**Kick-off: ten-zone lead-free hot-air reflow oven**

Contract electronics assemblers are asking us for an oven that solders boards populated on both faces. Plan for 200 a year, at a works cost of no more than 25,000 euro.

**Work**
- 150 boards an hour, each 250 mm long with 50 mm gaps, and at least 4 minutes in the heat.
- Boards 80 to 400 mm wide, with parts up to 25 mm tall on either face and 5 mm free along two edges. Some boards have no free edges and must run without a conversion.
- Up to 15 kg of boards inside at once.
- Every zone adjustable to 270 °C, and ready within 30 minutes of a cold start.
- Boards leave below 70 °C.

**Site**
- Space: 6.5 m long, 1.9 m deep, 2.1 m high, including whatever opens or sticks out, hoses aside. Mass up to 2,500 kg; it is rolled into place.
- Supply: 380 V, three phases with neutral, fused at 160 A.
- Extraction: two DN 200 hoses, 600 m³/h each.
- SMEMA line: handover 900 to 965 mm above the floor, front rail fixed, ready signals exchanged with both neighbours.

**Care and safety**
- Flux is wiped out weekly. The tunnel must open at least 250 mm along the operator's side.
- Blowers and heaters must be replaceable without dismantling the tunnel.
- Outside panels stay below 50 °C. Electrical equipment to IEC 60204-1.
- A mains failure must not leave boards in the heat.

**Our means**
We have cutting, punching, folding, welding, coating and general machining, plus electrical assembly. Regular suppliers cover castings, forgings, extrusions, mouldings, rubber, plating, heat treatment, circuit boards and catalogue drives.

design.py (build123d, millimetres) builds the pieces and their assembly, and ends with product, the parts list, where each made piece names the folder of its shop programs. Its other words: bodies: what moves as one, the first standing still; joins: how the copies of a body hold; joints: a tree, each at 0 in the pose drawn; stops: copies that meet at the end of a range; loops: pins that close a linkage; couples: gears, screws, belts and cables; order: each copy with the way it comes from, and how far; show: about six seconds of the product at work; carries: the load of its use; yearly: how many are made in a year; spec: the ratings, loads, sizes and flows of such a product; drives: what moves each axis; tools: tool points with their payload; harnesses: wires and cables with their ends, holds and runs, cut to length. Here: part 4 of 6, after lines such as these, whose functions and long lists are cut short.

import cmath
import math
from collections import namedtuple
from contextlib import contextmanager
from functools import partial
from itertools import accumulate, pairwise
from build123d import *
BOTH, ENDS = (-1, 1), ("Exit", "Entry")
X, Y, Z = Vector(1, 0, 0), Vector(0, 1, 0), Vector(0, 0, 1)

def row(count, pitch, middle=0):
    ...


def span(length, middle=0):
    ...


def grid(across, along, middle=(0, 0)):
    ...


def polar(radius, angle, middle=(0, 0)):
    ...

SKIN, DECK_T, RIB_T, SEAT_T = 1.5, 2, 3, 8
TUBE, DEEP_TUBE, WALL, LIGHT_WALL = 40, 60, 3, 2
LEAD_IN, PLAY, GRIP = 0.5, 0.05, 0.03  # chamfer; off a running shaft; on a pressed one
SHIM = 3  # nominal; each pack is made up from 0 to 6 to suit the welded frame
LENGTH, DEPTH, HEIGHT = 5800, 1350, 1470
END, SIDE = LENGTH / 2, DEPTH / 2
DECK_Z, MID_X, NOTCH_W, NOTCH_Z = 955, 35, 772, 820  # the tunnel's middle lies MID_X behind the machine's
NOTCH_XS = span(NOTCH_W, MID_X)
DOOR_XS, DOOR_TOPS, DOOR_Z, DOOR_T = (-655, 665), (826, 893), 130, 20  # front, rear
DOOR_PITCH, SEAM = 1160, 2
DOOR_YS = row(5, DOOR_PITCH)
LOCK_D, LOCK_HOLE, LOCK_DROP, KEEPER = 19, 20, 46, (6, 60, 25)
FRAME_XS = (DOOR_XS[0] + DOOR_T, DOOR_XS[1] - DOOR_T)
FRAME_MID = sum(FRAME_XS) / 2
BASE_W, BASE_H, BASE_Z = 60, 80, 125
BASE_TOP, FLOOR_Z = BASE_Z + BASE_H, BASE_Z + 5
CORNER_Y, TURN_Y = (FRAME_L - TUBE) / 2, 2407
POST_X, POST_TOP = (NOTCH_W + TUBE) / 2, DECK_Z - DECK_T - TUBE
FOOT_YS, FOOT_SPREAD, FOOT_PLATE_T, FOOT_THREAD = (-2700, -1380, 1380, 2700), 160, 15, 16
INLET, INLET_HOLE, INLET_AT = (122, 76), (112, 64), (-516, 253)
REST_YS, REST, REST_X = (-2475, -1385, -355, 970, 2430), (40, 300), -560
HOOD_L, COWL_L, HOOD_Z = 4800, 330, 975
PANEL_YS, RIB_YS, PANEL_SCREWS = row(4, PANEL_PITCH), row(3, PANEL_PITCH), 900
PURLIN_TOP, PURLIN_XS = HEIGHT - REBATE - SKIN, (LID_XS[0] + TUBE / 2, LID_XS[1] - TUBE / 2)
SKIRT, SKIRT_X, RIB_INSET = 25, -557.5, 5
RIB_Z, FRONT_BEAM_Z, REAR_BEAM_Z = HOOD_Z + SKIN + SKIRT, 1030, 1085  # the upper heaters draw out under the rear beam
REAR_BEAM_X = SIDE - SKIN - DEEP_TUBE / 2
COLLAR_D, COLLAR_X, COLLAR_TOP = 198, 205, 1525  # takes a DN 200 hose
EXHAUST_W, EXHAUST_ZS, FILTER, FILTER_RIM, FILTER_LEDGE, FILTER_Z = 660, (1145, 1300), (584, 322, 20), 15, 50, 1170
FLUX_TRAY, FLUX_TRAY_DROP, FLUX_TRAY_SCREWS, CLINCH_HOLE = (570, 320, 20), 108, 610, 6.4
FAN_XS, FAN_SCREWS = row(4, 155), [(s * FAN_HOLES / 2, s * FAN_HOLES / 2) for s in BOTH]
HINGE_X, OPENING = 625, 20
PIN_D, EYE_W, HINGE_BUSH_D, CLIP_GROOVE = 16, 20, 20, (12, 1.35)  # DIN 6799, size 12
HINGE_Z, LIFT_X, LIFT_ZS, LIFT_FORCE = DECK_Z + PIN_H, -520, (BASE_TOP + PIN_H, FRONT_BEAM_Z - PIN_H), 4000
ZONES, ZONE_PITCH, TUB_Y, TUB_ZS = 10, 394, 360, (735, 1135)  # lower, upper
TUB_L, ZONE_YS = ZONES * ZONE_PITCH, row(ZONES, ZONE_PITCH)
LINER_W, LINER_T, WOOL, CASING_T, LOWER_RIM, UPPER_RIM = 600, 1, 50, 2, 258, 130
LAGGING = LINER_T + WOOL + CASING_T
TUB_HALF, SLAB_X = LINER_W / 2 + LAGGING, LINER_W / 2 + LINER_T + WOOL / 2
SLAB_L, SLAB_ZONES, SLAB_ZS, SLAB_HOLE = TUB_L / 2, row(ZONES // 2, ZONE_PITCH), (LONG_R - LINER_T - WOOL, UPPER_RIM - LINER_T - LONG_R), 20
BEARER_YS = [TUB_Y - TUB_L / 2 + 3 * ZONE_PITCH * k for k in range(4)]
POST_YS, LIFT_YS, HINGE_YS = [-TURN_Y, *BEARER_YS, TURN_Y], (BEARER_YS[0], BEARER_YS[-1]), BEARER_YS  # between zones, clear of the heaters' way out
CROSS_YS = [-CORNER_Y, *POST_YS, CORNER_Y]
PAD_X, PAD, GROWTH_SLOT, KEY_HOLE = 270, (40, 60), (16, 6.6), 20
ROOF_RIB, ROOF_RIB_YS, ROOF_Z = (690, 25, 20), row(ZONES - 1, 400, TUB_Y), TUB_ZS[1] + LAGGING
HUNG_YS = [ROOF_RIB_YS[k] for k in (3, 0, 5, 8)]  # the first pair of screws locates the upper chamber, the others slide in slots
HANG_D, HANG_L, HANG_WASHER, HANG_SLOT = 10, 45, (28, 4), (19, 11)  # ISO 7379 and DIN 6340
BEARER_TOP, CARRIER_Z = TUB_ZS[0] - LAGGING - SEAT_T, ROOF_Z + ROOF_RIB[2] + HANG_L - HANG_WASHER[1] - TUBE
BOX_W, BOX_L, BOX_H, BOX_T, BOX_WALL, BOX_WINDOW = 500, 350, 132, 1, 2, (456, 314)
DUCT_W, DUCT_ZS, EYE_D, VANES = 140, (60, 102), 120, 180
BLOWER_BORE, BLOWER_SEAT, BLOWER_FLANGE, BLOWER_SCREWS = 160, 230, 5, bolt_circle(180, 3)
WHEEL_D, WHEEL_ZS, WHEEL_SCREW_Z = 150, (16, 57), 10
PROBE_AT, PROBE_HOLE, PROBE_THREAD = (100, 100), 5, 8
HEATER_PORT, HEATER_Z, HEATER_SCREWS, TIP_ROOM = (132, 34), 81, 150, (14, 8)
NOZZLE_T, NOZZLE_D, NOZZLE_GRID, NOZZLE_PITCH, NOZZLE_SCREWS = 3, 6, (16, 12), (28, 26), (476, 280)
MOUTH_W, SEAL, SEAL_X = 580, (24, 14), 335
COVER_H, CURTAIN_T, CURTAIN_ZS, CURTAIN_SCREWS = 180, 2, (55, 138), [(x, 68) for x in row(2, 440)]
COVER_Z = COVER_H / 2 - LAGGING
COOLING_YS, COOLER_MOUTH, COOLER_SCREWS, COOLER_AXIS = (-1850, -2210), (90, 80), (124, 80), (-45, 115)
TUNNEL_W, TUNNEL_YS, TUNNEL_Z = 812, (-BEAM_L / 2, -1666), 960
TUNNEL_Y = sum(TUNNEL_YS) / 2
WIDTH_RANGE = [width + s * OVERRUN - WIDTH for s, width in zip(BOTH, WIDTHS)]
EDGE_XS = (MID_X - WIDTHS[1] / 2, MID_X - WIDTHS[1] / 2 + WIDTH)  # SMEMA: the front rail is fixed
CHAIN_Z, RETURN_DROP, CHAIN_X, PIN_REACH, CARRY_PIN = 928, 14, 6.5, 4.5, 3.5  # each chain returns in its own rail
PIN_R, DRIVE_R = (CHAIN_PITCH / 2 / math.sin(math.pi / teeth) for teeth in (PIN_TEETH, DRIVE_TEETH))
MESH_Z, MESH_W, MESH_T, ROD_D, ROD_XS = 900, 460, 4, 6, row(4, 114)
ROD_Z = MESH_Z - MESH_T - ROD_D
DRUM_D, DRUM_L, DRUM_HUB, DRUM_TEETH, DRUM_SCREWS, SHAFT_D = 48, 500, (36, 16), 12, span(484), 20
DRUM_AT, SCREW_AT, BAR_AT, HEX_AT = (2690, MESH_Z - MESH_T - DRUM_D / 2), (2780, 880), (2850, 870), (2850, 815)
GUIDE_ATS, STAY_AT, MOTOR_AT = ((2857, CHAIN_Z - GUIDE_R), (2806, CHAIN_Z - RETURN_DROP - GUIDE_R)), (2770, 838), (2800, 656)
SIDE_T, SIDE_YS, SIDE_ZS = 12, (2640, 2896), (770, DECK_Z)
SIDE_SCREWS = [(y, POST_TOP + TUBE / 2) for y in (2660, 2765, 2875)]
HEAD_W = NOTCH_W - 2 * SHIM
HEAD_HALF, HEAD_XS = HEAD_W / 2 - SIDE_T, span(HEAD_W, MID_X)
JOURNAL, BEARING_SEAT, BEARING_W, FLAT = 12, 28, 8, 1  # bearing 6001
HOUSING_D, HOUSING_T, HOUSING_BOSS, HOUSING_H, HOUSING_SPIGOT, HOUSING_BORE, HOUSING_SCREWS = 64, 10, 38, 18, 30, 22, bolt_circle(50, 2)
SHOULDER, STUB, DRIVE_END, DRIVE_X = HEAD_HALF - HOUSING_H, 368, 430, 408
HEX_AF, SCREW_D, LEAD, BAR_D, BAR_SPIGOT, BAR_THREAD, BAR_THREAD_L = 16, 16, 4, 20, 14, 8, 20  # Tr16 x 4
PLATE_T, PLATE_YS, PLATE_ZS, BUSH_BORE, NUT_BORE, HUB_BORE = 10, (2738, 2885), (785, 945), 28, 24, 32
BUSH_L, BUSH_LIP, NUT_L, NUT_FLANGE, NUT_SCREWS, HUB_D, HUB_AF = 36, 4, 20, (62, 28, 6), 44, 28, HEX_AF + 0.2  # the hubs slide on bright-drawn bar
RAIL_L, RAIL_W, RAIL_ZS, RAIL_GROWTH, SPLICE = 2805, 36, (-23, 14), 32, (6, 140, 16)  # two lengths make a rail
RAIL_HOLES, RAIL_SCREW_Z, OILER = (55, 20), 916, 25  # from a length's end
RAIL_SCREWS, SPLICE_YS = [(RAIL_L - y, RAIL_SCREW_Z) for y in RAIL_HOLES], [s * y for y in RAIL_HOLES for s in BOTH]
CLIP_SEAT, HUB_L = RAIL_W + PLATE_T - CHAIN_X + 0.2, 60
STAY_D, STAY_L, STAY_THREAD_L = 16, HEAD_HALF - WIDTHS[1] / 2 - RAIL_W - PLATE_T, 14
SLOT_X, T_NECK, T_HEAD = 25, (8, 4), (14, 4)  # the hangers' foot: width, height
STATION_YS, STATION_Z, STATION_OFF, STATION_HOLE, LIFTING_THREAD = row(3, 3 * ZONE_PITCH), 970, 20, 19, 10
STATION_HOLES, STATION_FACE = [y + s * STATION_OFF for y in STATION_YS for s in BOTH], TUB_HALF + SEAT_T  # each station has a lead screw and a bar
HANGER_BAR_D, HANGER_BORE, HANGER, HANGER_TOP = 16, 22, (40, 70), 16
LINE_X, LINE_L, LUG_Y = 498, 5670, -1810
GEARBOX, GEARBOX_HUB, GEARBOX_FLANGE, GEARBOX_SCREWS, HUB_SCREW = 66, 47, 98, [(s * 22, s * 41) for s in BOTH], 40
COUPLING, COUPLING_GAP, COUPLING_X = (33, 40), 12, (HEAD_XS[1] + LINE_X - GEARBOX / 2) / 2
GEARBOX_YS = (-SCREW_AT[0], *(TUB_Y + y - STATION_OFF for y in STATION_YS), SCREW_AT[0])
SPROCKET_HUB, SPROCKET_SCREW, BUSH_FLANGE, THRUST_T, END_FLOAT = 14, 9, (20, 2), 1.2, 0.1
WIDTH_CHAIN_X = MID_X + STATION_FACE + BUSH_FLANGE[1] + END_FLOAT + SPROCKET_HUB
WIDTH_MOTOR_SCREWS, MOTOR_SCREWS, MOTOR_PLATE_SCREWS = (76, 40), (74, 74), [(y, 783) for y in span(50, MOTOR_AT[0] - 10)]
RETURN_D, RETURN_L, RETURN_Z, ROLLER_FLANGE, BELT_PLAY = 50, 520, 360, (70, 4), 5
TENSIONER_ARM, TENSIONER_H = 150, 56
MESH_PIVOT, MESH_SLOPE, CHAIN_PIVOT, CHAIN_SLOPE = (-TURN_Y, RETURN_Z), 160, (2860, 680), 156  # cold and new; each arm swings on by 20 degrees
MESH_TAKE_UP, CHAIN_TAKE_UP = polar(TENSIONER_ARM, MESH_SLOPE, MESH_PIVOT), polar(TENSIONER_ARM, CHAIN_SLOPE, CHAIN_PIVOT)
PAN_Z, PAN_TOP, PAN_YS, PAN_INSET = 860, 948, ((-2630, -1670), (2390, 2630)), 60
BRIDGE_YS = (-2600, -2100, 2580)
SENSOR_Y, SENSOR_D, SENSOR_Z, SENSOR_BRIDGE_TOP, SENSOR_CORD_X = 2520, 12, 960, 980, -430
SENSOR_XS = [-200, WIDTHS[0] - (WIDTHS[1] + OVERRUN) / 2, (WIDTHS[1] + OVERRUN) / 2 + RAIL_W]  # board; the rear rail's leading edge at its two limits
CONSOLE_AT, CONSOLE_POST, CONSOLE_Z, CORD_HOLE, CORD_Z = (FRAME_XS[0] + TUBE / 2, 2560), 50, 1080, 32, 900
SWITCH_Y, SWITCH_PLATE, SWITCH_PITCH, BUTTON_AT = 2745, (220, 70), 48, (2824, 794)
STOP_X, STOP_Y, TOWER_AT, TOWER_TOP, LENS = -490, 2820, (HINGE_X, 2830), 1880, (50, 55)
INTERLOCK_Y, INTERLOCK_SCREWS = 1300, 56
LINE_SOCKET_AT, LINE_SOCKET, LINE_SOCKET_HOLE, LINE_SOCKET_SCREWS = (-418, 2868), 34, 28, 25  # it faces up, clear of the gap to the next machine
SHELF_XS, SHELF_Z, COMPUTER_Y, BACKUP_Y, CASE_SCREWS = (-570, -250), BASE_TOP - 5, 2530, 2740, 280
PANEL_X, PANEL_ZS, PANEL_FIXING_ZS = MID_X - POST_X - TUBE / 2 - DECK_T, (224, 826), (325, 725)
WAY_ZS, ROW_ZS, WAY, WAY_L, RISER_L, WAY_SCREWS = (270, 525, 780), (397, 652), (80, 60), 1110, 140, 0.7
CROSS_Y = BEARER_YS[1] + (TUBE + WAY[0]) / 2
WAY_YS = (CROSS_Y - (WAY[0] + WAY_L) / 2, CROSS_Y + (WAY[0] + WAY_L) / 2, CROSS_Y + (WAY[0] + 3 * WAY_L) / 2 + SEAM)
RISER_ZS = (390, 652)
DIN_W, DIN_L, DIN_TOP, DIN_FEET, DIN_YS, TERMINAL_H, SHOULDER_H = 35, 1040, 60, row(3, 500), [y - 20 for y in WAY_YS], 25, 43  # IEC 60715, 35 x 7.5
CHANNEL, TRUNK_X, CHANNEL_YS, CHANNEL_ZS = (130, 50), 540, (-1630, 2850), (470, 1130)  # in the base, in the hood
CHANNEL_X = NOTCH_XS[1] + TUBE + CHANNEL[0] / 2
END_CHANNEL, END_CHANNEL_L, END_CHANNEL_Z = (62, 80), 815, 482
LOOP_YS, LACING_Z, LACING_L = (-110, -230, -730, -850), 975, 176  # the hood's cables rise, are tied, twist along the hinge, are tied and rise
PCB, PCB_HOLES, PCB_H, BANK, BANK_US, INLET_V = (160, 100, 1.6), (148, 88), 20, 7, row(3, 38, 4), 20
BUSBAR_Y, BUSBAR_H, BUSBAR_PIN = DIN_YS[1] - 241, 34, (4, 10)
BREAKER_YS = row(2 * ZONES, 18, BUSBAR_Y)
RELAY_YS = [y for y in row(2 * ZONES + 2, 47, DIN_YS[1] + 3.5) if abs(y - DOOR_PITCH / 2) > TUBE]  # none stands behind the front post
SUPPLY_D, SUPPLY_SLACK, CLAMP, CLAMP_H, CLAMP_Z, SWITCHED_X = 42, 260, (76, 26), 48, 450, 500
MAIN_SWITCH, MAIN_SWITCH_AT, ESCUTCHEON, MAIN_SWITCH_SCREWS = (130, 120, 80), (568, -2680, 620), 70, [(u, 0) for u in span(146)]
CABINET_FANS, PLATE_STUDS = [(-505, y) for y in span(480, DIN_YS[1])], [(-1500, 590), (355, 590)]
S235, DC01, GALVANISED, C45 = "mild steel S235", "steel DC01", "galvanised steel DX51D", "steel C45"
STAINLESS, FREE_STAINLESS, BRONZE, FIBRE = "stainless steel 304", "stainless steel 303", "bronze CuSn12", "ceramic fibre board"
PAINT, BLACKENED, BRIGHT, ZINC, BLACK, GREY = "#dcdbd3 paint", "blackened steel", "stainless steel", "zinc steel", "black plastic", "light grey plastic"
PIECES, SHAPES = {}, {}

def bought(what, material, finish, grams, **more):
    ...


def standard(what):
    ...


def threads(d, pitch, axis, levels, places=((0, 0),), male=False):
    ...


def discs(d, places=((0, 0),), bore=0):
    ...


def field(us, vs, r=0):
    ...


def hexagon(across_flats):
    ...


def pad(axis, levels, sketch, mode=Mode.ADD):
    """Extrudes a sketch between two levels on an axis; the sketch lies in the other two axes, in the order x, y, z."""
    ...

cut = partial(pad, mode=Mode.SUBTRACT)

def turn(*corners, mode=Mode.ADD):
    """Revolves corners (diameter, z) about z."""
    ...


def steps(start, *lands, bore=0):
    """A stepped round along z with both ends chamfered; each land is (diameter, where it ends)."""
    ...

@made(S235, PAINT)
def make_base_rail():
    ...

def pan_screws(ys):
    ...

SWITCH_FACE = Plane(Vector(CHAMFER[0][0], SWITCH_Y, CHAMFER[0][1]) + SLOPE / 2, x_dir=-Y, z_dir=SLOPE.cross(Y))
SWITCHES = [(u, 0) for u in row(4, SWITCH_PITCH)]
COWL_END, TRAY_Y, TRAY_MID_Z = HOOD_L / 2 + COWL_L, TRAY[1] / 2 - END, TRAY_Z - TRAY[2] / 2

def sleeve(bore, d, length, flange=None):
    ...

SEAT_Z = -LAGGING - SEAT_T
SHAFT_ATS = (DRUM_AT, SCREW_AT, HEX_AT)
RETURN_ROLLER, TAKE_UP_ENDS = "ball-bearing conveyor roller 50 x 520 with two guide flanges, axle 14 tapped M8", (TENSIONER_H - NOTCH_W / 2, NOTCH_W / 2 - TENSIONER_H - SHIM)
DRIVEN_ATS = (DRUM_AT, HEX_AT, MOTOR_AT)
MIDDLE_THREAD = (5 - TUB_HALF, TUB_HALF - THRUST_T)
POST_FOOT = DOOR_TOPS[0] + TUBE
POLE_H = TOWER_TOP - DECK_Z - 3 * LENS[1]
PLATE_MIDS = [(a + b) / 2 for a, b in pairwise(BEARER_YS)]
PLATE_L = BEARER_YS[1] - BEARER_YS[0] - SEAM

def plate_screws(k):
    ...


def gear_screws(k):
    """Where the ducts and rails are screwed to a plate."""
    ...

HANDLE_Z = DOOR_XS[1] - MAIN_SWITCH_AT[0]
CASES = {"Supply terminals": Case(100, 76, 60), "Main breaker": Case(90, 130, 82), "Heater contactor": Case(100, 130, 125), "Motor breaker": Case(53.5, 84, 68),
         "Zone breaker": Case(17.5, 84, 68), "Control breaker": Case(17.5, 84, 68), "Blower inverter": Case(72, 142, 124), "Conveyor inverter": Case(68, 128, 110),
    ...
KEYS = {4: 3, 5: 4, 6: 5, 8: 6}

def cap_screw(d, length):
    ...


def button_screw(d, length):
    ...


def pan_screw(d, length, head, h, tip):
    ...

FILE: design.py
def fastener(name, what, make, *sizes):
    PIECES[name], SHAPES[name] = {"bought": what}, partial(make, *sizes)
    return name


CAP = {(d, length): fastener(f"Cap screw M{d}x{length}", f"ISO4762 M{d}x{length}", cap_screw, d, length)
       for d, length in ((5, 16), (5, 20), (6, 10), (6, 12), (6, 16), (6, 20), (8, 16), (8, 25))}
BUTTON = {d: fastener(f"Button screw M{d}x{length}", f"ISO7380 M{d}x{length}", button_screw, d, length) for d, length in ((4, 10), (5, 12))}
NOZZLE_SCREW = fastener("Nozzle screw", "ISO7380 M5x10 A2", button_screw, 5, 10)
TAPPING = fastener("Tapping screw", "TAPPING 4.2x9.5", pan_screw, 4.2, 9.5, 8, 3.5, 3.4)
BOARD_SCREW = fastener("Board screw", "ISO7045 M3x8", pan_screw, 3, 8, 5.6, 2.4, 0.5)
SET_SCREW_L = 8


@standard("ISO4026 M6x8")
def make_set_screw():
    with BuildPart() as screw:
        turn((0, -SET_SCREW_L), (4.8, -SET_SCREW_L), (6, 0.6 - SET_SCREW_L), (6, 0), (0, 0))
        cut("z", (-3, 0), hexagon(3))
    return screw.part


@bought("shoulder screw ISO 7379 8 x 10, M6", "alloy steel 42CrMo4", BLACKENED, 11, threads=threads(6, 1, "z", (-PLATE_T - 0.2, -20), male=True))
def make_shoulder_screw():
    with BuildPart() as screw:
        steps(-20, (6, -PLATE_T - 0.2), (8, 0), (13, 5.5))
        cut("z", (2, 5.5), hexagon(4))
    return screw.part


@bought("shoulder screw ISO 7379 10 x 45, M8, with thread lock", "alloy steel 42CrMo4", BLACKENED, 40, threads=threads(8, 1.25, "z", (-HANG_L, -HANG_L - 13), male=True))
def make_hanger_screw():
    with BuildPart() as screw:
        steps(-HANG_L - 13, (8, -HANG_L), (HANG_D, 0), (16, 7))
        cut("z", (3, 7), hexagon(5))
    return screw.part


@bought("hardened washer DIN 6340 10.5 x 28 x 4", C45, BLACKENED, 16)
def make_hanger_washer():
    return sleeve(HANG_D + 0.5, *HANG_WASHER)


@bought("thread-forming screw DIN 7500 C M5 x 10", "case-hardening steel 16MnCr5", ZINC, 3, threads=threads(5, -0.8, "z", (0, -10), male=True))
def make_fan_screw():
    """It rolls its thread into the plain hole of a die-cast fan frame, and so doesn't shake loose."""
    return pan_screw(5, 10, 9.5, 3.7, 0.5)


@bought("knurled thumb screw DIN 464 M5 x 10", FREE_STAINLESS, BRIGHT, 15, threads=threads(5, 0.8, "z", (0, -10), male=True))
def make_thumb_screw():
    with BuildPart() as screw:
        steps(-10, (5, 0), (10, 7.5), (20, 11.5))
    return screw.part


@standard("CLINCH M5")
def make_clinch_nut():
    return sleeve(5, 8.7, 2, (CLINCH_HOLE, 0.9))


@standard("ISO4032 M16")
def make_foot_nut():
    with BuildPart() as nut:
        pad("z", (0, 14.8), hexagon(24))
        turn((FOOT_THREAD, 0), (24, 0), (28, 1.6), (28, 13.2), (24, 14.8), (FOOT_THREAD, 14.8), mode=Mode.INTERSECT)
    return nut.part


@bought("socket screw M8 x 16 with captive large washer, ISO 10644", "alloy steel 42CrMo4", BLACKENED, 18, threads=threads(BAR_THREAD, 1.25, "z", (0, -14), male=True))
def make_bar_screw():
    with BuildPart() as screw:
        steps(-14, (BAR_THREAD, 0), (24, 2), (13, 10))
        cut("z", (5.5, 10), hexagon(KEYS[BAR_THREAD]))
    return screw.part


@standard("DIN6799 12")
def make_retaining_clip():
    with BuildPart() as clip:
        pad("z", (0, 1.3), discs(23, bore=CLIP_GROOVE[0]))
        cut("z", (0, 1.3), field((0, 12), span(10.4)))
    return clip.part


@standard("BEARING 6001")
def make_inner_ring():
    return sleeve(JOURNAL, 17.1, BEARING_W)


@standard("BEARING 6001")
def make_outer_ring():
    return sleeve(17.2, BEARING_SEAT, BEARING_W)


# ---------------------------------------------------------------- places, joins, joints and the order of assembly
PLACES, JOINS, ORDER, BODIES = {piece: [] for piece in PIECES}, [], [], {"base": []}
JOINTS, STOPS, COUPLES, LOOPS, DRIVES = [], [], [], [], []
open_steps, open_bodies = [ORDER], ["base"]
OVER, ABOUT = Rot(180, 0, 0), Rot(0, 0, 180)


def facing(at, way, x_dir=None):
    """A place whose z is that way; if it is level, its y points up."""
    return Plane(at, x_dir=x_dir or (X if abs(way.Z) == 1 else Z.cross(way)), z_dir=way).location


def xyz(vector):
    return [round(v, 4) + 0 for v in vector]


def way_of(place, local=Z):
    return (place * Pos(local)).position - place.position


def place_of(copy):
    piece, _, number = copy.rpartition("-")
    return PLACES[piece][int(number) - 1]


def fit(piece, place, body=None, **joins):
    """One more copy; a keyword names a join and the copy or copies that it is made to."""
    PLACES[piece].append(place)
    copy = f"{piece}-{len(PLACES[piece])}"
    BODIES.setdefault(body or open_bodies[-1], []).append(copy)
    JOINS.extend([copy, other, kind] for kind, others in joins.items() for other in ([others] if isinstance(others, str) else others))
    return copy


def put(names, *path, **how):
    """One step of the order; the path leads from the place outward."""
    way = {"path": [xyz(move) for move in path]} if len(path) > 1 else {"from": xyz(path[0].normalized()), "travel": round(path[0].length)} if path else {}
    open_steps[-1].append({"put": list(names), **way, **how})
    return list(names)


def mount(piece, place, *path, body=None, **joins):
    return put([fit(piece, place, body, **joins)], *path)[0]


def mount_all(piece, places, *path, **joins):
    return put([fit(piece, place, **joins) for place in places], *path)


def screws(piece, places, *path, body=None):
    """Screws that all go in the same way."""
    return put([fit(piece, place, body) for place in places], *path or [way_of(places[0]) * 25])


def set_screws(hubs, z, shaft=JOURNAL, body=None):
    return screws("Set screw", [place * Pos(0, FLAT - shaft / 2 - SET_SCREW_L, z) * Rot(90, 0, 0) for place in hubs], body=body)


@contextmanager
def aside(name, *path):
    """What is built on the bench and then goes in as one."""
    open_steps.append([])
    yield
    built = open_steps.pop()
    open_steps[-1].append({"group": name, "steps": built})
    put([f"@{name}"], *path)


@contextmanager
def moving(body):
    open_bodies.append(body)
    yield
    open_bodies.pop()


def joint(name, at, axis, kind="hinge", on=None, **more):
    JOINTS.append({"name": name, "type": kind, "on": on or open_bodies[-1], "moves": name, "at": xyz(at), "axis": xyz(axis), **more})
    return name


def spindle(name, place):
    return joint(name, place.position, way_of(place))


def couple(follows, drive, between, **how):
    COUPLES.append({"follows": follows, "drive": drive, "between": between, **how})


def motor_drive(name, by, rated, peak, speed, **more):
    DRIVES.append({"joint": name, "by": by, "rated": rated, "peak": peak, "speed": speed, "brake": False, **more})


MAIN_SWITCH_FACE = facing(MAIN_SWITCH_AT, X)


def weld_base():
    sides = [Location(), ABOUT]
    rail_xs, post_xs = ([x - s * w / 2 for s, x in zip(BOTH, FRAME_XS)] for w in (BASE_W, TUBE))
    level = BASE_Z + BASE_H / 2
    rails = [mount("Base rail", Pos(rail_xs[0], 0, level))]
    members = mount_all("Cross member", [Pos(FRAME_MID, y, level) for y in CROSS_YS], Z * 100, weld=rails)
    rails.append(mount("Base rail", Pos(rail_xs[1], 0, level) * ABOUT, X * 100, weld=members))
    for k, s in enumerate(BOTH):
        mount_all("Foot plate", [Pos(rail_xs[k], y, BASE_Z - FOOT_PLATE_T) for y in FOOT_YS], -Z * 50, weld=rails[k])
        mount("Sill bar", Pos(FRAME_XS[k] + s * DOOR_T / 2, 0, (BASE_Z + DOOR_Z) / 2) * sides[k], X * s * 50, weld=rails[k])
    floors = ["End floor", "Middle floor", "Long floor", "Fan floor", "Long floor", "End floor", "End floor"]
    put([fit(piece, Pos(FRAME_MID, (a + b) / 2, FLOOR_Z), weld=rails) for piece, (a, b) in zip(floors, pairwise(CROSS_YS))], Z * 100)
    mount("Computer shelf", Pos(sum(SHELF_XS) / 2, (TURN_Y + CORNER_Y) / 2, SHELF_Z) * OVER, Z * 100, weld=members[-2:])
    mount_all("Clevis", [Pos(LIFT_X, y, BASE_TOP) for y in LIFT_YS], Z * 50)
    JOINS.extend([f"Clevis-{k}", members[CROSS_YS.index(y)], "weld"] for k, y in enumerate(LIFT_YS, 1))
    mount("Earth stud", Pos(LIFT_X - 20, BEARER_YS[1], BASE_TOP), Z * 50, weld=members[3])
    mount("Cable clamp", Pos(INLET_AT[0], (TUBE - CLAMP[1]) / 2 - CORNER_Y, BASE_TOP), Z * 50, weld=members[0])
    stand = mount("Switch stand", MAIN_SWITCH_FACE, Z * 50, weld=rails[1])
    mount("Cable clamp", MAIN_SWITCH_FACE * Pos(0, CLAMP_Z - MAIN_SWITCH_AT[2]), X * 100, weld=stand)
    mount("Cable clamp", Pos(SWITCHED_X, -TURN_Y, BASE_TOP), Z * 50, weld=members[1])
    posts = [put([fit("Inner post", Pos(MID_X + s * POST_X, y, BASE_TOP) * side, weld=member) for y, member in zip(POST_YS, members[1:])], Z * 100)
             for s, side in zip(BOTH, sides)]
    mount("Cross channel", Pos(MID_X, CROSS_Y, CHANNEL_ZS[0]), Z * 500, weld=[side[2] for side in posts])
    mount("Long channel", Pos(CHANNEL_X, sum(CHANNEL_YS) / 2, CHANNEL_ZS[0]), X * 250, weld=posts[1][1:])
    put([fit("End channel", Pos(PANEL_X + DECK_T, y + s * (END_CHANNEL_L / 2 + SEAM), END_CHANNEL_Z), weld=pair)
         for s, y, pair in zip(BOTH, LIFT_YS, (posts[0][:2], posts[0][-2:]))], -X * 300)
    put([fit("Bearer", Pos(MID_X, y, BEARER_TOP - TUBE / 2), weld=pair) for y, *pair in zip(BEARER_YS, posts[0][1:], posts[1][1:])], Z * 300)
    deck_rails = put([fit("Deck rail", Pos(MID_X + s * POST_X, 0, POST_TOP + TUBE / 2) * side, weld=under) for s, side, under in zip(BOTH, sides, posts)], Z * 50)
    top_rails = []
    for k, (s, name, h, ys) in enumerate(zip(BOTH, ("Front", "Rear"), (TUBE, DEEP_TUBE), (row(4, DOOR_PITCH), HINGE_YS))):
        outer = mount_all(f"{name} post", [Pos(post_xs[k], y, BASE_TOP) * sides[y > 0] for y in (-CORNER_Y, *ys, CORNER_Y)], X * s * 100, weld=rails[k])
        top_rails.append(mount(f"{name} top rail", Pos(post_xs[k], 0, DOOR_TOPS[k] + h / 2), X * s * 100, weld=outer))
        mount_all("Lock keeper", [Pos(FRAME_XS[k] - s * KEEPER[0] / 2, y, DOOR_TOPS[k] - KEEPER[2] / 2) for y in DOOR_YS], X * s * 50, weld=top_rails[k])
    mount("Button bracket", facing((FRAME_XS[0] + 8, *BUTTON_AT), -X), -X * 50, weld=top_rails[0])
    mount_all("Gearbox plate", [Pos(LINE_X, y, POST_TOP) for y in GEARBOX_YS], Z * 60, weld=[deck_rails[1], top_rails[1]])
    mount("Line shaft lug", Pos(LINE_X, LUG_Y, SCREW_AT[1]), Z * 120, weld=deck_rails[1])
    for name, under in (("Front", deck_rails[:1]), ("Rear", [deck_rails[1], top_rails[1]])):
        for s, end in zip(BOTH, ENDS):
            deck = mount(f"{end} {name.lower()} deck", Location(), X * (400 if name == "Rear" else -400), weld=under)
            mount(f"{name} deck cap", Pos(0, s * (END - DECK_T / 2), 0), Y * s * 50, weld=deck)
    put([fit("Clevis", Pos(HINGE_X, y, DECK_Z), weld=f"{ENDS[y > 0]} rear deck-1") for y in HINGE_YS], Z * 50)
    mount("Hinge guard", Location(), X * 100, weld=[f"{end} rear deck-1" for end in ENDS])
    mount("Lacing bar", Pos(TRUNK_X, LOOP_YS[1], LACING_Z), Z * 50, weld="Exit rear deck-1")
    post = mount("Console post", Pos(*CONSOLE_AT, POST_FOOT), Z * 120, weld=top_rails[0])
    mount("Console cap", Pos(*CONSOLE_AT, CONSOLE_Z - SEAT_T), Z * 50, weld=post)

    under = BASE_Z - FOOT_PLATE_T
    for k, (x, y) in enumerate(((x, y) for x in rail_xs for y in FOOT_YS), 1):
        out = math.copysign(FOOT_SPREAD / 2, y)
        put([fit(piece, Pos(x, y - out, under) * sides[y > 0]) for piece in ("Castor fork", "Castor wheel")], -Z * 30)
        with aside(f"foot {k}", -Z * 60):
            mount("Levelling foot", Pos(x, y + out, 0))
            mount("Foot nut", Pos(x, y + out, under) * OVER, Z * 70)


def heating_box(zone, name, liner_copy):
    up = way_of(zone)
    with aside(name, up * 300):
        box = mount("Pressure box", zone * Pos(0, 0, BOX_H) * OVER, weld=liner_copy)
        mount("Equalising plate", zone * Pos(0, 0, DUCT_ZS[1]), -up * 150, weld=box)
        duct = mount("Intake duct", zone, -up * 150, weld=box)
        mount("Distributor", zone, -up * 150, weld=duct)


def nozzle_plates(zones):
    mount_all("Nozzle plate", [zone * Pos(0, 0, BOX_H) for zone in zones], way_of(zones[0]) * 150)
    screws(NOZZLE_SCREW, [zone * Pos(x, y, BOX_H + NOZZLE_T) for zone in zones for x, y in grid(*NOZZLE_SCREWS)])


TUBS = {"Lower": Pos(MID_X, TUB_Y, TUB_ZS[0]), "Upper": Pos(MID_X, TUB_Y, TUB_ZS[1]) * OVER}


def build_chamber(half):
    """The zones are counted from the entry."""
    tub, lower = TUBS[half], half == "Lower"
    up, along = way_of(tub), way_of(tub, Y)
    zones = sorted((tub * Pos(0, y, 0) for y in ZONE_YS), key=lambda zone: -zone.position.Y)
    shell = mount(f"{half} casing", tub)
    mount_all("Blower seat", [zone * Pos(0, 0, SEAT_Z) for zone in zones], -up * 50, weld=shell)
    if lower:
        mount_all("Chamber pad", [Pos(MID_X + s * PAD_X, y, BEARER_TOP) for y in BEARER_YS for s in BOTH], -up * 50, weld=shell)
    else:  # stitch welded along both sides
        put([fit("Hanger rib" if y in HUNG_YS else "Roof rib", Pos(MID_X, y, ROOF_Z), weld=shell) for y in ROOF_RIB_YS], -up * 50)
    mount("Chamber earth bar", facing((tub * Pos(TUB_HALF, -ZONE_PITCH * lower, HEATER_Z)).position, X), X * 50, weld=shell)
    for s, piece in zip(BOTH, ("Station plate", "Rear station plate")) if lower else ():
        mount_all(piece, [Pos(MID_X + s * (TUB_HALF + SEAT_T / 2), TUB_Y + y, STATION_Z) for y in STATION_YS], X * s * 50, weld=shell)
    for end, y in zip(ENDS, span(SLAB_L)):
        mount("Floor insulation", tub * Pos(0, y, -LINER_T - WOOL), up * 350, glue=shell)
        for piece, s in (("Front insulation", -1), ("Rear insulation", 1), *((f"{end} rim insulation", s) for s in BOTH if lower)):
            mount(piece, tub * Pos(s * SLAB_X, y, 0), up * 350, glue=shell)
    pierced = {TUB_Y + y + s * ZONE_PITCH / 2: piece for y in STATION_YS for s, piece in zip(BOTH, ("Screw liner", "Bar liner")) if lower}
    liners = put([fit(pierced.get(round(zone.position.Y), f"{half} liner"), zone) for zone in zones], up * 300)
    for piece, place, way in (("Blower sleeve", Pos(0, 0, -LAGGING), up * 350), ("Heater sleeve", facing((LINER_W / 2, 0, HEATER_Z), X), X * 80)):
        put([fit(piece, zone * place, weld=[lining, shell]) for zone, lining in zip(zones, liners)], way)
    put([fit(f"{half} divider", Pos(0, -ZONE_PITCH / 2, 0) * zone, weld=lining) for zone, lining in zip(zones[:-1], liners)], up * 300)
    for k, (zone, lining) in enumerate(zip(zones, liners), 1):
        heating_box(zone, f"{half.lower()} box {k}", lining)
    covers = [tub * facing((0, s * (TUB_L / 2 + LINER_T + WOOL + SKIN), COVER_Z), -Y * s) for s in BOTH]
    for s, cover in zip(BOTH, covers):
        wall = mount(f"{half} end wall", tub * Pos(0, s * (TUB_L + LINER_T) / 2, 0), along * s * 80, weld=shell)
        mount("End insulation", cover * Pos(0, 0, SKIN), along * s * 80, glue=wall)
        mount("End cover", cover, along * s * 80, weld=wall)
    nozzle_plates(zones)
    for k, zone in enumerate(zones, 1):
        rotor = spindle(f"{half.lower()} blower {k}", zone)
        with aside(rotor, -up * 150):
            motor_drive(rotor, put([fit("Blower motor", zone), fit("Blower shaft", zone, rotor)]), 0.4, 0.9, 2800 * 6)
            mount("Blower wheel", zone, up * 50, body=rotor)
            set_screws([zone], WHEEL_SCREW_Z, body=rotor)
    screws(CAP[6, 12], [zone * Pos(x, y, SEAT_Z - BLOWER_FLANGE) * OVER for zone in zones for x, y in BLOWER_SCREWS])
    mount_all("Thermocouple", [zone * Pos(*PROBE_AT) for zone in zones], -up * 350)
    mount_all("Heater", zones, X * 650)
    screws(TAPPING, [zone * facing((TUB_HALF + 2, y, HEATER_Z), X) for zone in zones for y in span(HEATER_SCREWS)])
    if lower:
        mount_all("Chamber seal", [tub * Pos(s * SEAL_X, 0, LOWER_RIM) for s in BOTH], Z * 50, glue=liners)
    for cover in () if lower else covers:
        face = cover * Pos(0, 0, -CURTAIN_T)
        mount("Curtain", face, -way_of(cover) * 50)
        mount("Curtain strip", face, -way_of(cover) * 50)
        screws(TAPPING, [face * Pos(x, y, -SKIN) * OVER for x, y in CURTAIN_SCREWS])


def conveyor_head(end):
    name, role = ("exit", "drive") if end < 0 else ("entry", "idler")

    def plate(x):
        return Pos(x, end * SCREW_AT[0], SCREW_AT[1]) * (ABOUT if end < 0 else Location())

    def across(x, at, way=X):
        return facing((x, end * at[0], at[1]), way)

    bodies = [spindle(body, across(MID_X, at)) for body, at in zip((f"mesh {role} shaft", f"{name} screw", f"chain {role} shaft"), SHAFT_ATS)]

    def cheek(s):
        mount("Side plate", plate(MID_X + s * (HEAD_HALF + SIDE_T / 2)))
        seats = [across(MID_X + s * HEAD_HALF, at, -X * s) for at in SHAFT_ATS]
        housings = mount_all("Bearing housing", seats, -X * s * 30)
        screws(CAP[5, 20], [seat * Pos(u, v, HOUSING_T) for seat in seats for u, v in HOUSING_SCREWS])
        rings = [seat * Pos(0, 0, HOUSING_H - BEARING_W) for seat in seats]
        return [put([fit("Inner ring", ring, body), fit("Outer ring", ring, press=housing)], -X * s * 30)[0] for ring, housing, body in zip(rings, housings, bodies)]

    def rail_end(s, edge):
        inner, outer = edge + s * RAIL_W, edge + s * (RAIL_W + PLATE_T)
        carrier = mount(f"{name.capitalize()} rail plate", plate((inner + outer) / 2))
        mount("Guide bush", across(outer, BAR_AT, X * s), X * s * 50, press=carrier)
        mount("Hub bush", across(inner, HEX_AT, X * s), -X * s * 50, press=carrier)
        teeth, wheel = across(edge + s * CHAIN_X, HEX_AT, X * s), bodies[2]
        if s > 0:
            mount("Lead nut", across(outer, SCREW_AT), X * 50)
            screws(CAP[5, 16], [across(outer, SCREW_AT) * Pos(u, 0, NUT_FLANGE[2]) for u in span(NUT_SCREWS)])
            wheel = joint(f"{name} sliding sprocket", teeth.position, X, "slide", bodies[2], range=WIDTH_RANGE)
            LOOPS.append({"between": [wheel, "width"], "at": xyz(teeth.position), "axis": xyz(X)})
        sprocket = mount("Pin chain sprocket", teeth, -X * s * 80, body=wheel)
        mount("Circlip", teeth * Pos(0, 0, CLIP_SEAT + PLAY), X * s * 30, body=wheel, snap=sprocket)
        for at in GUIDE_ATS:
            put([fit(piece, across(inner, at, -X * s)) for piece in ("Guide stud", "Guide wheel")], -X * s * 50)
        if end > 0:
            arm = facing((inner, *CHAIN_PIVOT), -X * s, Vector(0, *polar(1, CHAIN_SLOPE)))
            put([fit("Chain tensioner", arm), fit("Tension wheel", arm * Pos(TENSIONER_ARM, 0, 0))], -X * s * 50)
            screws(CAP[8, 25], [across(outer, CHAIN_PIVOT, X * s)])

    def stop_collar(travel, x, way):
        """The rear guide bush meets it, beside the screw that the motor turns."""
        collar = mount("Stop collar", across(x + travel, BAR_AT, way), X * 650, clamp="Guide bar-2")
        STOPS.append({"joint": "width", "at": travel, "between": ["Guide bush-4", collar]})

    with aside(f"{name} head", Y * end * 300):
        front_rings = cheek(-1)
        with moving(bodies[0]), aside(f"{name} drum", X * 100):
            shafts = [mount(f"Mesh {role} shaft", across(MID_X, DRUM_AT))]
            mount("Mesh drum", across(MID_X, DRUM_AT), X * 650)
            set_screws([across(MID_X + z, DRUM_AT) for z in DRUM_SCREWS], 0, SHAFT_D)
        shafts += put([fit("End lead screw", across(MID_X, SCREW_AT), bodies[1]), fit(f"Chain {role} shaft", across(MID_X, HEX_AT), bodies[2])], X * 800)
        put([fit("Guide bar", across(MID_X, BAR_AT)), fit("Rail stay", across(MID_X - HEAD_HALF + STAY_L / 2, STAY_AT))], X * 850)
        screws(CAP[6, 20], [across(HEAD_XS[0], STAY_AT, -X)])
        with aside(f"{name} front rail end", X * 800):
            rail_end(-1, EDGE_XS[0])
        screws(CAP[6, 20], [across(EDGE_XS[0] - RAIL_W, STAY_AT)])
        bush_end = EDGE_XS[1] + RAIL_W + PLATE_T
        if end > 0:
            stop_collar(WIDTH_RANGE[0], bush_end - BUSH_L, -X)
        with moving("width"), aside(f"{name} rear rail end", X * 600):
            rail_end(1, EDGE_XS[1])
        if end > 0:
            stop_collar(WIDTH_RANGE[1], bush_end + BUSH_LIP, X)
        with aside(f"{name} rear cheek", X * 120):
            rear_rings = cheek(1)
        JOINS.extend([ring, shaft, "press"] for rings in (front_rings, rear_rings) for ring, shaft in zip(rings, shafts))
        for s, x in zip(BOTH, HEAD_XS):
            screws("Bar screw", [across(x, BAR_AT, X * s)])
    mount_all("Head shim", [plate(x) for x in span(HEAD_W + SHIM, MID_X)], Z * 60)
    for s in BOTH:
        screws(CAP[6, 20], [across(MID_X + s * HEAD_HALF, at, -X * s) for at in SIDE_SCREWS])


def sprocket_on(place, body, *path):
    copy = mount("Drive sprocket", place, way_of(place) * 25, *path, body=body)
    set_screws([place], SPROCKET_SCREW, body=body)
    return copy


def conveyor_drive():
    face = facing((HEAD_XS[0], -MOTOR_AT[0], MOTOR_AT[1]), -X)
    shaft = joint("conveyor", face.position, X)
    with aside("conveyor drive", -Y * 200):
        mount("Motor plate", Pos(HEAD_XS[0] - SEAT_T / 2, -SCREW_AT[0], SCREW_AT[1]) * ABOUT)
        motor = put([fit("Conveyor motor", face), fit("Conveyor motor shaft", face, shaft)], X * 60)
        screws(CAP[6, 16], [face * Pos(u, v, SEAT_T) for u, v in grid(*MOTOR_SCREWS)])
    screws(CAP[6, 16], [facing((HEAD_XS[0] - SEAT_T, -y, z), -X) for y, z in MOTOR_PLATE_SCREWS])
    motor_drive(shaft, motor, 20, 30, round(math.degrees(2000 / 60 / PIN_R)))  # 2000 mm/min
    driven = ("mesh drive shaft", "chain drive shaft", shaft)
    *wheels, pinion = (sprocket_on(facing((MID_X - DRIVE_X, -y, z), -X), body) for (y, z), body in zip(DRIVEN_ATS, driven))
    put([fit("Drive chain", Pos(MID_X - DRIVE_X, 0, 0))], in_place="threaded")
    for body, wheel in zip(driven, wheels):
        couple(body, shaft, [wheel, pinion], belt="Drive chain-1")
    couple("mesh idler shaft", "mesh drive shaft", ["Mesh drum-2", "Mesh drum-1"], belt="Mesh belt-1")
    couple("chain idler shaft", "chain drive shaft", ["Pin chain sprocket-3", "Pin chain sprocket-1"], belt="Pin chain-1")


def mesh_way():
    for y in POST_YS[1:]:  # from the rear: spigot first, then swung in
        swing = {"at": [NOTCH_XS[0] - WALL / 2, y, RETURN_Z], "axis": xyz(Z), "angle": 5}
        put([fit(piece, facing((MID_X, y, RETURN_Z), X)) for piece in ("Roller axle", "Return roller")], Vector(*polar(1100, swing["angle"])), turn=swing)
    with aside("mesh take-up", -Y * 600):
        middle = facing((MID_X, *MESH_TAKE_UP), X)
        put([fit(piece, middle) for piece in ("Tension axle", "Return roller")])
        mount("Axle shim", middle * Pos(0, 0, TAKE_UP_ENDS[1]), X * 30)
        for s, x in zip(BOTH, NOTCH_XS):
            arm = facing((x, *MESH_PIVOT), -X * s, Vector(0, *polar(1, MESH_SLOPE)))
            mount("Tensioner", arm, X * s * 50)
            screws(CAP[8, 16], [arm * Pos(TENSIONER_ARM, 0, TENSIONER_H - 5) * OVER])
    for s, x, ys in zip(BOTH, NOTCH_XS, (POST_YS[:1], POST_YS)):
        screws(CAP[8, 16], [facing((x + s * WALL, y, RETURN_Z), X * s) for y in ys])
    for name, ys in zip(ENDS, PAN_YS):
        with aside(f"{name.lower()} pan", Z * 150):  # the bridges are spot welded
            pan = mount(f"{name} pan", Pos(MID_X, sum(ys) / 2, PAN_Z))
            mount_all("Rod bridge", [Pos(MID_X, y, PAN_Z + SKIN) * ABOUT for y in BRIDGE_YS if ys[0] < y < ys[1]], Z * 100, weld=pan)
    for s, x in zip(BOTH, NOTCH_XS):
        screws(BUTTON[5], [facing((x - s * SKIN, y, z), -X * s) for ys in PAN_YS for y, z in pan_screws(ys)])
    mount_all("Mesh support rod", [Pos(MID_X + x, 0, ROD_Z + ROD_D / 2) for x in ROD_XS], Z * 150)  # shut in by their hooks, the notches and the mesh


def lay_rails():
    for s, edge, body, side in zip(BOTH, EDGE_XS, ("base", "width"), (Location(), ABOUT)):
        hangers = [Pos(edge + s * SLOT_X, TUB_Y + y, STATION_Z) for y in STATION_YS]
        with moving(body):
            with aside("front rail" if s < 0 else "rear rail", Z * 200):
                for y in span(RAIL_L):
                    mount("Conveyor rail", Pos(edge, y, CHAIN_Z) * side, Y * 50)
                mount("Rail splice", Pos(edge + s * (RAIL_W + SPLICE[0] / 2), 0, RAIL_SCREW_Z), X * s * 50)
                screws(CAP[6, 16], [facing((edge + s * (RAIL_W + SPLICE[0]), y, RAIL_SCREW_Z), X * s) for y in SPLICE_YS])
                blocks = mount_all("Rail hanger", hangers, Y * 3700)
                if s > 0:
                    put([fit("Hanger nut", place * facing((HANGER[0] / 2, -STATION_OFF, 0), X), press=block) for place, block in zip(hangers, blocks)], X * 50)
            outer = edge + s * (RAIL_W + PLATE_T)
            screws(CAP[6, 20], [facing((outer, -y, z), X * s) for y, z in RAIL_SCREWS])
            screws("Shoulder screw", [facing((outer + s * 0.2, *RAIL_SCREWS[1]), X * s)])
            put([fit("Pin chain" if s < 0 else "Rear pin chain", Pos(edge + s * CHAIN_X, 0, 0))], in_place="threaded")
            mount("Oil cup", Pos(edge + s * CHAIN_X, RAIL_L - OILER, CHAIN_Z + RAIL_ZS[1]), Z * 80)
    bars = [facing((MID_X, TUB_Y + y + STATION_OFF, STATION_Z), X, -Z) for y in STATION_YS]
    mount_all("Hanger bar", bars, -X * 1100)
    screws("Bar screw", [place * Pos(0, 0, STATION_FACE) for place in bars])
    screws("Set screw", [Pos(EDGE_XS[0] - SLOT_X, place.position.Y, STATION_Z + HANGER_BAR_D / 2 - PLAY + SET_SCREW_L) for place in bars])


def station_screw(k, y):
    """Its washer and sprocket are threaded on as it goes in from the front."""
    axis = facing((MID_X, y, STATION_Z), X, -Y)
    screw = spindle(f"middle screw {k}", axis)
    mount("Shaft bush", facing((MID_X + STATION_FACE, y, STATION_Z), -X), X * 20, Z * 50, press=f"Rear station plate-{k}")
    with moving(screw):
        teeth = axis * Pos(0, 0, WIDTH_CHAIN_X - MID_X) * Rot(0, 180, 0)
        mount("Thrust washer", axis * Pos(0, 0, MIDDLE_THREAD[1]), -X * 80, Z * 50)
        sprocket = mount("Drive sprocket", teeth, Z * 100)
        couple(screw, "width", [mount("Middle lead screw", axis, -X * 1100), f"Hanger nut-{k}"], ratio=-360 / LEAD)
        set_screws([teeth], SPROCKET_SCREW)
    mount("Shaft bush", facing((MID_X - STATION_FACE, y, STATION_Z), X), -X * 20, Z * 50, press=f"Station plate-{k}")
    return screw, sprocket


def width_drive():
    z = SCREW_AT[1]
    line, hubs = spindle("line shaft", facing((LINE_X, 0, z), Y)), []
    mount("Shaft bush", facing((LINE_X, LUG_Y - SEAT_T / 2, z), Y), -Y * 30, press="Line shaft lug-1")
    for k, y in enumerate(GEARBOX_YS):
        case, output = Pos(LINE_X, y, z), facing((LINE_X, y, z), -X)
        parts = [fit("Mitre gearbox", case), fit("Mitre input", facing(case.position, Y), line)]
        if abs(y) == SCREW_AT[0]:
            with moving(f"{ENDS[y > 0].lower()} screw"):
                coupling = mount("Screw coupling", facing((COUPLING_X, y, z), X), X * 50, -Z * 100, X * 250, clamp=f"End lead screw-{1 + (y > 0)}")
                hubs.append(put([*parts, fit("Mitre output", output, clamp=coupling)], X * 35, -Z * 100, X * 250)[1:])
        else:
            (screw, sprocket), teeth = station_screw(k, y), facing((WIDTH_CHAIN_X, y, z), X)
            jack = spindle(f"jack shaft {k}", teeth)
            with moving(jack), aside(f"station gearbox {k}", -Z * 100, X * 300):
                hubs.append(put([*parts, fit("Mitre spindle", output)])[1:])
                pinion = mount("Drive sprocket", teeth, -X * 25)
                set_screws([teeth], SPROCKET_SCREW)
            chain, = put([fit("Width chain", Pos(WIDTH_CHAIN_X, y, 0))], in_place="threaded")
            couple(jack, line, hubs[-1][::-1], ratio=1, unit=True)
            couple(screw, jack, [sprocket, pinion], belt=chain)
        screws(CAP[6, 12], [case * Pos(u, v, GEARBOX / 2 - 5) * OVER for u, v in GEARBOX_SCREWS], -Z * 120, X * 250)
    mount("Line shaft", facing((LINE_X, 0, z), Y), Y * LENGTH, body=line)
    set_screws([place_of(through) for through, _ in hubs], HUB_SCREW, body=line)
    face = facing((HEAD_XS[0], *SCREW_AT), -X)
    motor = put([fit("Width motor", face), fit("Width motor shaft", face, "entry screw")], -X * 50, -Z * 200, -X * 300)
    screws(CAP[5, 16], [face * Pos(u, v, 6) for u, v in grid(*WIDTH_MOTOR_SCREWS)], -X * 25, -Z * 200, -X * 350)
    motor_drive("width", motor, 1200, 2000, 6)  # 3 N m at 90 rpm on five self-locking screws
    for k, end in enumerate(ENDS, 1):
        couple(f"{end.lower()} screw", "width", [f"End lead screw-{k}", f"Lead nut-{k}"], ratio=-360 / LEAD)
    couple(line, "entry screw", hubs[-1], ratio=1, unit=True)
    couple("exit screw", line, hubs[0][::-1], ratio=1, unit=True)


def on_plate(y, z, depth=0):
    return facing((PANEL_X - depth, y, z), -X)


SWITCHGEAR = (  # the lower row, then the upper: piece and places along the machine, with every terminal clear of the front posts
    {"Supply terminals": [-1310], "Blower inverter": [-1130, -980], "Conveyor inverter": [-830], "Solid state relay": RELAY_YS, "Board carrier": [1130], "Terminal strip": [1430],
     "Drive contactor": [1550]},
    {"Main breaker": [-1330], "Fuse block": [-1170], "Motor breaker": [-1000], "Control breaker": [-880, -860], "Power supply": [-780], "Heater contactor": [-670],
     "Fan relay": [-510], "Zone breaker": BREAKER_YS, "Neutral bar": [255], "Earth bar": [450], "Temperature module": row(3, 71, 930), "Controller": [1137],
     "Limiter": [1300, 1410], "Safety relay": [1500], "Hood drive": [1590], "Width drive": [1680]})


def axial_fan(name, place, *path):
    rotor = spindle(name, place)
    motor_drive(rotor, put([fit("Fan frame", place), fit("Fan rotor", place, rotor)], *path), 0.02, 0.03, 2600 * 6)

def fit_switchgear():
    floors = [Pos(x, y, FLOOR_Z) for x, y in CABINET_FANS]
    for k, floor in enumerate(floors, 1):
        axial_fan(f"cabinet fan {k}", floor * Pos(0, 0, SKIN), Z * 100, -X * 250)
    screws("Fan screw", [floor * Pos(x, y, 0) * OVER for floor in floors for x, y in FAN_SCREWS])
    for k, name in enumerate(("Supply plate", "Power plate", "Control plate")):
        mount(name, Pos(PANEL_X, PLATE_MIDS[k], 0), -X * 80, Y * (END + PLATE_L - PLATE_MIDS[k]))
        screws(BUTTON[5], [on_plate(*at) for at in plate_screws(k)])
    put([fit("Earth stud", on_plate(*at), weld=plate) for at, plate in zip(PLATE_STUDS, ("Supply plate-1", "Power plate-1"))], -X * 50)
    mount_all("Wiring duct", [on_plate(y, z) for z in WAY_ZS for y in WAY_YS], -X * 65, Z * 30, Y * LENGTH)
    mount_all("Riser duct", [on_plate(CROSS_Y, z) * Rot(0, 0, 90) for z in RISER_ZS], -X * 300)
    rails = [mount_all("Gear rail", [on_plate(y, z) for y in DIN_YS], -X * 100) for z in ROW_ZS]
    screws(TAPPING, [on_plate(*at, 2) for k in range(3) for at in gear_screws(k)], -X * 80, Y * LENGTH)
    for z, in_row, units in zip(ROW_ZS, rails, SWITCHGEAR):
        put([fit(piece, on_plate(y, z, DIN_TOP), snap=next(rail for rail, middle in zip(in_row, DIN_YS) if abs(y - middle) < DIN_L / 2))
             for piece, ys in units.items() for y in ys], -X * 8, Y * LENGTH)
    mount("Comb busbar", on_plate(BUSBAR_Y, ROW_ZS[1] + CASES["Zone breaker"].h / 2, DIN_TOP), Z * 12, -X * 250, press=[f"Zone breaker-{k}" for k in (1, 2 * ZONES)])
    board = place_of("Board carrier-1") * Pos(0, 0, PCB_H)
    mount("Relay driver board", board, -X * 250)
    screws(BOARD_SCREW, [board * Pos(u, v, PCB[2]) for u, v in grid(*PCB_HOLES)])
    parts = put([fit("Main switch", MAIN_SWITCH_FACE), fit("Switch handle", MAIN_SWITCH_FACE, "main switch")], X * 120)
    joint("main switch", (MAIN_SWITCH_FACE * Pos(0, 0, HANDLE_Z)).position, X, range=[0, 90], holds_by=parts)
    screws(BUTTON[5], [MAIN_SWITCH_FACE * Pos(u, v, 6) for u, v in MAIN_SWITCH_SCREWS], X * 100)
    cases = [Pos(sum(SHELF_XS) / 2, y, SHELF_Z) for y in (COMPUTER_Y, BACKUP_Y)]
    put([fit(piece, place) for piece, place in zip(("Computer", "Backup supply"), cases)], Z * 20, -X * 450)
    screws(BUTTON[5], [place * Pos(x, 0, 2) for place in cases for x in span(CASE_SCREWS)])


def fit_controls():
    panel = SWITCH_FACE.location
    mount_all("Contact block", [panel * Pos(u, v, -DECK_T) for u, v in SWITCHES], -way_of(panel) * 10.5, X * 60, -Z * 200, -X * 200)
    mount("Switch plate", panel, way_of(panel) * 50)
    put([fit(piece, panel * Pos(u, v, 1)) for piece, (u, v) in zip(("Start button", "Selector", "Hood button", "Hood button"), SWITCHES)], way_of(panel) * 50)
    stops = [Pos(STOP_X, s * STOP_Y, DECK_Z) for s in BOTH]
    mount_all("Contact block", [place * Pos(0, 0, -DECK_T) for place in stops], -Z * 250, -X * 250)
    mount_all("Stop guard", stops, Z * 50)
    mount_all("Stop button", [place * Pos(0, 0, 2) for place in stops], Z * 60)
    sockets = [Pos(LINE_SOCKET_AT[0], s * LINE_SOCKET_AT[1], DECK_Z) for s in BOTH]
    mount_all("Line socket", sockets, Z * 60)
    screws(BOARD_SCREW, [socket * Pos(u, v, 3) for socket in sockets for u, v in grid(LINE_SOCKET_SCREWS, LINE_SOCKET_SCREWS)])
    bracket = place_of("Button bracket-1")
    mount("Contact block", bracket, X * 20, -Z * 100, -X * 100)
    mount("Computer button", bracket * Pos(0, 0, RIB_T), -X * 50)
    tower = Pos(*TOWER_AT, DECK_Z)
    put([fit("Tower pole", tower), *(fit(f"{colour} lamp", tower * Pos(0, 0, POLE_H + k * LENS[1])) for k, colour in enumerate(("Green", "Amber", "Red")))], Z * 50)
    mount("Hood interlock", Pos(LIFT_X, INTERLOCK_Y, DECK_Z), Z * 50)
    screws(BUTTON[5], [Pos(LIFT_X, y, DECK_Z + 6) for y in span(INTERLOCK_SCREWS, INTERLOCK_Y)])
    put([fit("Grommet", Pos(SENSOR_CORD_X, s * SENSOR_Y, DECK_Z) * OVER, snap=f"{end} front deck-1") for s, end in zip(BOTH, ENDS)], Z * 50)
    put([fit("Rest pad", Pos(REST_X, y, DECK_Z), glue=f"{ENDS[y > 0]} front deck-1") for y in REST_YS], Z * 50)


def fit_sensors():
    mount_all("Sensor bridge", [Pos(MID_X, s * SENSOR_Y, DECK_Z) for s in BOTH], Z * 50)
    screws(BUTTON[5], [Pos(x, y, DECK_Z + RIB_T) for x, y in grid(2 * POST_X, 2 * SENSOR_Y, (MID_X, 0))])
    mount_all("Sensor", [Pos(MID_X + x, s * SENSOR_Y, SENSOR_Z) for s, xs in zip(BOTH, (SENSOR_XS[:1], SENSOR_XS)) for x in xs], Z * 50)
    mount_all("Sensor nut", [Pos(MID_X + x, SENSOR_Y, SENSOR_BRIDGE_TOP - RIB_T) * OVER for x in SENSOR_XS[1:]], -Z * 20, -Y * 60, Z * 100)


COOLERS = [Pos(MID_X, y, TUB_ZS[1]) * OVER for y in COOLING_YS]
COWL_YS = span(HOOD_L + COWL_L - SKIN)


def weld_hood():
    purlins = mount_all("Purlin", [Pos(x, 0, PURLIN_TOP - TUBE / 2) for x in PURLIN_XS])
    ribs = mount_all("Hood rib", [Pos(0, y, 0) for y in RIB_YS], -Z * 100, weld=purlins)
    carriers = mount_all("Chamber carrier", [Pos(MID_X + s * PAD_X, 0, CARRIER_Z + TUBE / 2) for s in BOTH], -Z * 300, weld=ribs)
    bulkhead = mount("Hood bulkhead", Pos(0, TUNNEL_YS[1] + SKIN / 2, 0), -Y * 800, weld=[*purlins, *carriers])
    front, rear, skirt = put([fit("Front beam", Pos(LIFT_X, 0, FRONT_BEAM_Z + DEEP_TUBE / 2), weld=ribs),
                              fit("Rear beam", Pos(REAR_BEAM_X, 0, REAR_BEAM_Z + DEEP_TUBE / 2), weld=ribs),
                              fit("Skirt tube", Pos(SKIRT_X, 0, RIB_Z - SKIRT / 2), weld=ribs[1])], -Z * 150)
    mount("Hood channel", Pos(CHANNEL_X, 0, CHANNEL_ZS[1]), Y * HOOD_L, weld=ribs)
    mount_all("Hinge lug", [Pos(HINGE_X, y, HINGE_Z) for y in HINGE_YS], -Z * 80, weld=rear)
    mount_all("Clevis", [Pos(LIFT_X, y, FRONT_BEAM_Z) * OVER for y in LIFT_YS], -Z * 80, weld=front)
    mount("Loop bracket", Pos(TRUNK_X, LOOP_YS[2], LACING_Z), -Z * 80, weld=rear)
    mount("Earth stud", facing((REAR_BEAM_X, RIB_YS[0] + RIB_T / 2, CARRIER_Z + 60), Y), Y * 30, X * 80, weld=ribs[0])
    with aside("cooling tunnel", -Z * 300):
        tunnel = mount("Cooling tunnel", Pos(MID_X, TUNNEL_Y, TUB_ZS[1]) * OVER, weld=[bulkhead, "Hood end rib-1"])
        mount_all("Cooling plenum", [cooler * Pos(0, 0, BOX_H) * OVER for cooler in COOLERS], -Z * 200, weld=tunnel)
    mount_all("Hood front panel", [Pos(0, y, 0) for y in PANEL_YS], -X * 500, weld=[purlins[0], skirt])
    for s, y, name in zip(BOTH, COWL_YS, ENDS):
        rib = mount("Hood end rib", Pos(0, s * (HOOD_L - RIB_T) / 2, 0), Y * s * 50, weld=[*purlins, *carriers, front, rear, skirt])
        with aside(f"{name.lower()} exhaust", Y * s * 50):
            box = mount("Exhaust box", Pos(MID_X, y, EXHAUST_ZS[1]) * OVER, weld=rib)
            for k, side in enumerate((Pos(MID_X, y, FILTER_Z), Pos(MID_X, y, FILTER_Z) * ABOUT), 1):
                with aside(f"{name.lower()} ledge {k}", -Z * 80):
                    ledge = mount("Filter ledge", side * Pos(BOX_T - EXHAUST_W / 2, 0, 0), weld=box)
                    mount("Clinch nut", side * Pos(-FLUX_TRAY_SCREWS / 2, 0, SKIN), Z * 30, press=ledge)
        cowl = mount("Cowl", Pos(0, y, 0), Y * s * 400, weld=rib)
        mount("Exhaust collar", Pos(COLLAR_X, y, EXHAUST_ZS[1]), Z * 200, weld=box)
        mount(f"{name} cowl end", Pos(0, s * (COWL_END - SKIN / 2), 0), Y * s * 50, weld=cowl)
